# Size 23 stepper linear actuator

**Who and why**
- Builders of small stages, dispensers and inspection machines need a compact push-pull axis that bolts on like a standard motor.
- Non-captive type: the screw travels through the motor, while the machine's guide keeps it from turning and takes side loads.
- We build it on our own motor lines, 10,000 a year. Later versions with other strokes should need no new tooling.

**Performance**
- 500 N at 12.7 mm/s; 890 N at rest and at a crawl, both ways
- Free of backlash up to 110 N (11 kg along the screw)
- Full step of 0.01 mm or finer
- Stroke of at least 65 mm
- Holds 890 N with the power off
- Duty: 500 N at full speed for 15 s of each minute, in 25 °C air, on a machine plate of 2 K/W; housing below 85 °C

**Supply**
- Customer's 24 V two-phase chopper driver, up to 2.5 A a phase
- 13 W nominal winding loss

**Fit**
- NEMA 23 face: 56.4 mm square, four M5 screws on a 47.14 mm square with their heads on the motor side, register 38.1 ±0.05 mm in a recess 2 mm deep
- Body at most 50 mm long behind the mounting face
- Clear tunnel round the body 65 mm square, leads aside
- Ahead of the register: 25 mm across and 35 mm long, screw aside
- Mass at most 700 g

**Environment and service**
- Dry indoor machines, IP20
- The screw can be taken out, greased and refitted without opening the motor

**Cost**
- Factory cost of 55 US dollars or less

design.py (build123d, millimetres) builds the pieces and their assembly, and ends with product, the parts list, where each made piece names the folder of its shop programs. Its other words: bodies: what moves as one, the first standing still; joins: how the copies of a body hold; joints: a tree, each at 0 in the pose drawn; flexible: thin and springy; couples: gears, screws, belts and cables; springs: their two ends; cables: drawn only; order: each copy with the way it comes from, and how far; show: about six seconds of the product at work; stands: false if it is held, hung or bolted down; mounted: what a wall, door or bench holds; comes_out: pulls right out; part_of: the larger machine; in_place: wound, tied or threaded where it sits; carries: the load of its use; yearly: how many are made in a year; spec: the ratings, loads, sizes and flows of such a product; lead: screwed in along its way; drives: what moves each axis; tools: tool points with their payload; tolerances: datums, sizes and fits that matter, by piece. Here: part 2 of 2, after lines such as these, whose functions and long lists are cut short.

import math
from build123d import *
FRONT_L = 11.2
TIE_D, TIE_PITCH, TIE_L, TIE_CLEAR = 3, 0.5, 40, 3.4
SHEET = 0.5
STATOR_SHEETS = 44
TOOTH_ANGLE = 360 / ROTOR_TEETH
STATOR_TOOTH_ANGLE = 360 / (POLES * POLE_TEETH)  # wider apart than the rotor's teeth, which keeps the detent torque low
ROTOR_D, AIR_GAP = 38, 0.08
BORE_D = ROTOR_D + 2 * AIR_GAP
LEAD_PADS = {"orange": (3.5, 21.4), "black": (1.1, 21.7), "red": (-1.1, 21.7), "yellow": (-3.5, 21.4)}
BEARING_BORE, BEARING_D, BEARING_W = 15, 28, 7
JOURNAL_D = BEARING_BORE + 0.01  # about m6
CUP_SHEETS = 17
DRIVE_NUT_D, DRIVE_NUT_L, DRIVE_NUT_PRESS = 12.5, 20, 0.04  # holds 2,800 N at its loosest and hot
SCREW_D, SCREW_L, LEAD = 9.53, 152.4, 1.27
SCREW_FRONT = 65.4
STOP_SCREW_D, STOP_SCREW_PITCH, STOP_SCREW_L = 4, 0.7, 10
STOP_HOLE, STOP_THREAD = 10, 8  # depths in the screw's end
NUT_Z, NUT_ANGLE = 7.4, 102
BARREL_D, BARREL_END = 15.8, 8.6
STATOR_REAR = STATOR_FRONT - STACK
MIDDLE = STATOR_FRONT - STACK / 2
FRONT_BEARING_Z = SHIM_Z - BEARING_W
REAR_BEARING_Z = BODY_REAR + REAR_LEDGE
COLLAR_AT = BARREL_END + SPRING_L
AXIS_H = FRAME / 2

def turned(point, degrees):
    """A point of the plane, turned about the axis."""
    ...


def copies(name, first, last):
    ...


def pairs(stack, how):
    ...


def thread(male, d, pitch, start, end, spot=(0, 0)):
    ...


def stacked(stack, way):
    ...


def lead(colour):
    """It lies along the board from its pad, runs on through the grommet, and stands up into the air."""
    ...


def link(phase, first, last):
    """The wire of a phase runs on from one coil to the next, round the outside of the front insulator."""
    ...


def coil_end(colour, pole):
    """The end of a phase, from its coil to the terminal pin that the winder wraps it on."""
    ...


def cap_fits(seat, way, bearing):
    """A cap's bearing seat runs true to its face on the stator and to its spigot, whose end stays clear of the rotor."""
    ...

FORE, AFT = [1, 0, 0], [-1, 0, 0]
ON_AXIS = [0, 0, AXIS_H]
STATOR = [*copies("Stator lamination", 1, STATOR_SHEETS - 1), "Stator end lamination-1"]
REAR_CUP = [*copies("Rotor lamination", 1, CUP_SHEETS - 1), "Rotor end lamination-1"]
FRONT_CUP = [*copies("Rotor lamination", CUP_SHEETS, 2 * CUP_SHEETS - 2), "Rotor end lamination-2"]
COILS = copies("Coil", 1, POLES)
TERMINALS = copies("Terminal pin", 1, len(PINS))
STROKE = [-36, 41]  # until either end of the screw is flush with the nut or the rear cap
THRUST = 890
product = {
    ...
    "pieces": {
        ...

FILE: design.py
        "Collar": {"folder": "collar", "material": "acetal (POM)", "finish": "black plastic"},
        "End stop": {"folder": "end_stop", "material": "aluminium 6061-T6", "finish": "aluminium"},
        "Spring": {"folder": "spring", "material": "stainless steel 304", "finish": "stainless steel"},
        "Label": {"folder": "label", "material": "PET", "finish": "white plastic"},
        # Only the wire is bought; the maker winds it on the poles and varnishes it
        "Coil": {"bought": "enamelled copper wire 0.425 mm grade 1 class B, stepper motor winding of 45 turns, 2 A, 0.41 ohm", "material": "copper", "finish": "copper", "grams": 4.4},
        "Terminal pin": {"bought": "solder pin 0.8 x 8.5, tinned brass, knurled foot", "material": "brass", "finish": "tin", "grams": 0.04},
        "Ring magnet": {"bought": "ring magnet 35.5 x 18.2 x 1.5, neodymium N38SH, 150 C, supplied unmagnetised, magnetised along in the closed motor",
                        "material": "neodymium magnet", "finish": "nickel", "grams": 8.2},
        "Lead screw": {"bought": "rolled lead screw 3/8-20 Acme, stainless 303, cut to 152.4, rear end tapped M4 x 8, coated with lithium PTFE grease NLGI 2",
                       "material": "stainless steel 303", "finish": "stainless steel", "grams": 72,
                       "threads": [thread(False, STOP_SCREW_D, STOP_SCREW_PITCH, 0, STOP_THREAD)]},
        "Stop screw": {"bought": "cap screw M4 x 10, ISO 4762, 8.8, removable thread lock", "material": "steel", "finish": "zinc steel", "grams": 1.8,
                       "threads": [thread(True, STOP_SCREW_D, STOP_SCREW_PITCH, 0, -STOP_SCREW_L)]},
        "Bearing outer ring": {"bought": "BEARING 6902"},
        "Bearing inner ring": {"bought": "BEARING 6902"},
        "Flat washer": {"bought": "shim ring 20 x 28 x 1.5, steel, DIN 988", "material": "steel", "finish": "bright steel", "grams": 3.5},
        "Wave washer": {"bought": "wave spring washer 27.6 x 23 x 0.5, four waves, 160 N at 1.4 high", "material": "spring steel", "finish": "bright steel",
                        "grams": 0.72, "flexible": True},
        "Tie screw": {"bought": "pan head screw M3 x 40, cross recess, ISO 7045, 8.8, thread lock", "material": "steel", "finish": "zinc steel", "grams": 2.2,
                      "threads": [thread(True, TIE_D, TIE_PITCH, 0, -TIE_L)]},
    },
    "bodies": {
        "frame": ["Rear cap-1"],
        "rotor": ["Hollow shaft-1", "Drive nut-1", *REAR_CUP, "Ring magnet-1", *FRONT_CUP, *copies("Bearing inner ring", 1, 2),
                  "Jam nut-1", "Anti-backlash nut-1", "Spring-1", "Collar-1"],
        "screw": ["Lead screw-1", "End stop-1", "Stop screw-1"],
    },
    "joins": [
        # The die leaves peg and pit size on size, which only holds a stack for handling; tie screws and adhesive hold it in use
        *pairs(STATOR, "press"), *pairs(REAR_CUP, "press"), *pairs(FRONT_CUP, "press"),
        ["Front insulator-1", STATOR[-1], "glue"], ["Rear insulator-1", STATOR[0], "glue"],  # varnish, on every sheet
        *[[c, i, "tie"] for c in COILS for i in ("Front insulator-1", "Rear insulator-1")],
        *[[pin, "Rear insulator-1", "press"] for pin in TERMINALS],
        *[[pin, "Junction board-1", "solder"] for pin in TERMINALS],
        ["Insulating sheet-1", "Rear cap-1", "glue"],
        ["Preload ring-1", "Front cap-1", "glue"],  # thread lock
        ["Label-1", "Rear cap-1", "glue"],  # it sticks on across the whole stack too
        ["Drive nut-1", "Hollow shaft-1", "press"],
        *[[sheet, "Hollow shaft-1", "glue"] for sheet in REAR_CUP + FRONT_CUP],
        ["Ring magnet-1", REAR_CUP[-1], "glue"], ["Ring magnet-1", FRONT_CUP[-1], "glue"],
        *[[ring, "Hollow shaft-1", "press"] for ring in copies("Bearing inner ring", 1, 2)],
        ["Collar-1", "Anti-backlash nut-1", "snap"],
    ],
    "joints": [
        {"name": "rotor", "type": "hinge", "on": "frame", "moves": "rotor", "at": ON_AXIS, "axis": FORE},
        # The end stop holds the screw at the front end of its stroke; to the rear it can be turned right out, for greasing. It is a slide only while the host's carriage keeps it from turning
        {"name": "stroke", "type": "slide", "on": "frame", "moves": "screw", "at": ON_AXIS, "axis": FORE, "range": STROKE, "comes_out": True},
    ],
    "couples": [{"follows": "rotor", "drive": "stroke", "ratio": -360 / LEAD, "between": ["Drive nut-1", "Lead screw-1"]}],
    # The motor holds about 0.9 N m. It gives 0.78 or more when microstepped slowly at 2 A rms, and 0.45 at 600 rpm from 24 V.
    # The rolled screw runs greased in the bronze nut, with friction of 0.12 or less (27% efficiency):
    # with 0.04 N m of drag, 500 N takes 0.42 N m, and 890 N, the limit at rest and at a crawl, takes 0.72.
    # Duty, bolted to an aluminium plate of 250 x 250 x 6 (2 K/W) in air of 25 C, for 75 C on the case and 80 C at the acetal nut at most:
    # without pause 110 N to 8 mm/s or 500 N to 3 mm/s; 500 N at 12.7 mm/s (600 rpm) for 30% of each minute, with the current halved at rest.
    # The motor turns the rotor and the screw follows; its ratings are given at the screw
    "drives": [{"joint": "stroke", "by": [STATOR[STATOR_SHEETS // 4], REAR_CUP[CUP_SHEETS // 2]], "rated": 500, "peak": THRUST, "speed": 12.7}],
    "tools": [{"on": "Lead screw-1", "at": [SCREW_FRONT, 0, AXIS_H], "payload_kg": 11}],
    "carries": [{"on": ["Lead screw-1"], "newtons": THRUST, "way": AFT}],
    "springs": [{"copy": "Spring-1", "from": ["rotor", [NUT_Z + BARREL_END, 0, AXIS_H]], "to": ["rotor", [NUT_Z + COLLAR_AT, 0, AXIS_H]]}],
    # Supply: the host's bipolar chopper driver, 24 to 48 V, set to 2.0 A a phase (about 1.65 ohm, 3.3 V, 13 W in all); its stop circuit cuts that supply.
    # Phase A: black lead, board, pin 1, coils 1, 3, 5, 7 in series, pin 4, board, orange lead. Phase B: red lead, board, pin 2, coils 4, 2, 8, 6, pin 3, board, yellow lead.
    # Within a phase the coils are wound in alternate senses. The solder joints are trimmed to 1 mm, over the insulating sheet.
    # The leads end without a plug. They are bedded in epoxy on the board, so that no pull reaches the solder. There is no brake, encoder or sensor.
    "cables": [
        *[cable for colour in LEAD_PADS for cable in lead(colour)],
        coil_end("black", 0), *[link("A", a, a + 90) for a in (0, 90, 180)], coil_end("orange", 270),
        coil_end("red", 135), *[link("B", a, a - 90) for a in (135, 45, -45)], coil_end("yellow", 225),
    ],
    "order": [
        {"group": "stator", "steps": [
            *stacked(STATOR, FORE),  # this stack and both cups are gauged for height
            {"put": ["Front insulator-1"], "from": FORE, "travel": 20},
            {"put": ["Rear insulator-1"], "from": AFT, "travel": 20},
            {"put": TERMINALS, "from": AFT, "travel": 10},
            *[{"put": [c], "in_place": "wound"} for c in COILS],  # the winder lays the links and wraps the four ends on the pins
            # The board comes with its leads soldered on and the grommet threaded over them; it drops over the pins and is soldered from behind
            {"put": ["Junction board-1"], "from": AFT, "travel": 10},
            {"put": ["Grommet-1"], "from": [0, 0, 1], "travel": 10}]},
        {"group": "rear cup", "steps": stacked(REAR_CUP, FORE)},
        {"group": "front cup", "steps": stacked(FRONT_CUP, AFT)},
        {"group": "rotor", "steps": [
            {"put": ["Hollow shaft-1"]},
            {"put": ["Drive nut-1"], "from": AFT, "travel": 35},
            {"put": ["@rear cup"], "from": FORE, "travel": 50},
            {"put": ["Ring magnet-1"], "from": FORE, "travel": 40},
            {"put": ["@front cup"], "from": FORE, "travel": 40},
            {"put": ["Bearing inner ring-1", "Bearing outer ring-1"], "from": AFT, "travel": 12},
            {"put": ["Bearing inner ring-2", "Bearing outer ring-2"], "from": FORE, "travel": 30}]},
        {"group": "outer nut", "steps": [
            {"put": ["Anti-backlash nut-1"]},
            {"put": ["Spring-1"], "from": FORE, "travel": 18},
            {"put": ["Collar-1"], "from": FORE, "travel": 8}]},  # its cone is greased
        {"put": ["Rear cap-1"]},
        {"put": ["Insulating sheet-1"], "from": FORE, "travel": 15},
        {"put": ["@stator"], "from": FORE, "travel": 20},  # the grommet slides into the cap's open notch with it
        {"put": ["@rotor"], "from": FORE, "travel": 45},  # not yet magnetic, and guided by a mandrel through the rear cap and the drive nut
        {"put": ["Front cap-1"], "from": FORE, "travel": 30},
        {"put": copies("Tie screw", 1, 4), "from": FORE, "travel": 50},
        {"put": ["Flat washer-1"], "from": FORE, "travel": 20},
        {"group": "preload", "steps": [
            {"put": ["Preload ring-1"]},
            {"put": ["Wave washer-1"], "from": AFT, "travel": 5}]},  # grease keeps it on the ring's boss
        {"put": ["@preload"], "from": FORE, "travel": 20},  # run home to 1 N m and locked; then the rotor is magnetised, and the shaft's pocket is filled with grease
        {"put": ["Jam nut-1"], "from": FORE, "travel": 12},  # it shares the nose's thread with the outer nut, and is tightened against it
        {"put": ["@outer nut"], "from": FORE, "travel": 10},
        # The screw goes in greased, with the collar drawn back, here and after each regreasing; then the collar is let go.
        # The outer nut is unscrewed from the nose, which moves the screw to the rear, until the screw stops in the drive nut.
        # From there it is screwed on again by 20 degrees (0.03 along the screw), held, and jammed.
        {"put": ["Lead screw-1"], "from": AFT, "travel": 115, "lead": LEAD, "at": ON_AXIS},
        {"put": ["End stop-1"], "from": AFT, "travel": 15},
        {"put": ["Stop screw-1"], "from": AFT, "travel": 15},
        {"put": ["Label-1"], "from": [0, -1, 0], "travel": 10},
    ],
    "show": [
        {"move": {"stroke": 40}, "seconds": 3.2, "steady": True},
        {"move": {"stroke": 0}, "seconds": 3.2, "steady": True},
    ],
    "part_of": "linear stage",
    "stands": False,
    "mounted": ["Front cap-1"],
    # Spigot play 0.019, spigot to seat 0.013, seat play 0.015, journal to rotor 0.005, rotor and bore 0.007: at worst 0.06 of the 0.08 air gap.
    "tolerances": {
        "Hollow shaft": {"features": [{"at": [0, JOURNAL_D / 2, z + BEARING_W / 2], "size": "js6"} for z in (REAR_BEARING_Z, FRONT_BEARING_Z)]
                         + [{"at": [0, DRIVE_NUT_D / 2, MIDDLE], "size": "JS7"}]},
        "Drive nut": {"features": [{"at": [0, (DRIVE_NUT_D + DRIVE_NUT_PRESS) / 2, DRIVE_NUT_L / 2], "size": "js6"}]},
        "Front cap": cap_fits(-FRONT_L, -1, FRONT_BEARING_Z),
        "Rear cap": cap_fits(0, 1, REAR_BEARING_Z - STATOR_REAR),
        **{sheet: {"features": [{"at": [*turned((BORE_D / 2, 0), STATOR_TOOTH_ANGLE / 2), SHEET / 2], "size": "JS6"}]}
           for sheet in ("Stator lamination", "Stator end lamination")},
        **{sheet: {"features": [{"at": [*turned((ROTOR_D / 2, 0), -TOOTH_ANGLE / 4), SHEET / 2], "size": "js6", "position": 0.01}]}
           for sheet in ("Rotor lamination", "Rotor end lamination")},
    },
    "spec": {"grams": 634, "volts": 24, "watts": 13, "ip": 20, "mates": [["Front cap-1", "NEMA 23"]],
             "loads": [{"on": "Lead screw-1", "newtons": THRUST, "way": AFT, "at": [SCREW_FRONT, 0, AXIS_H]}]},
}
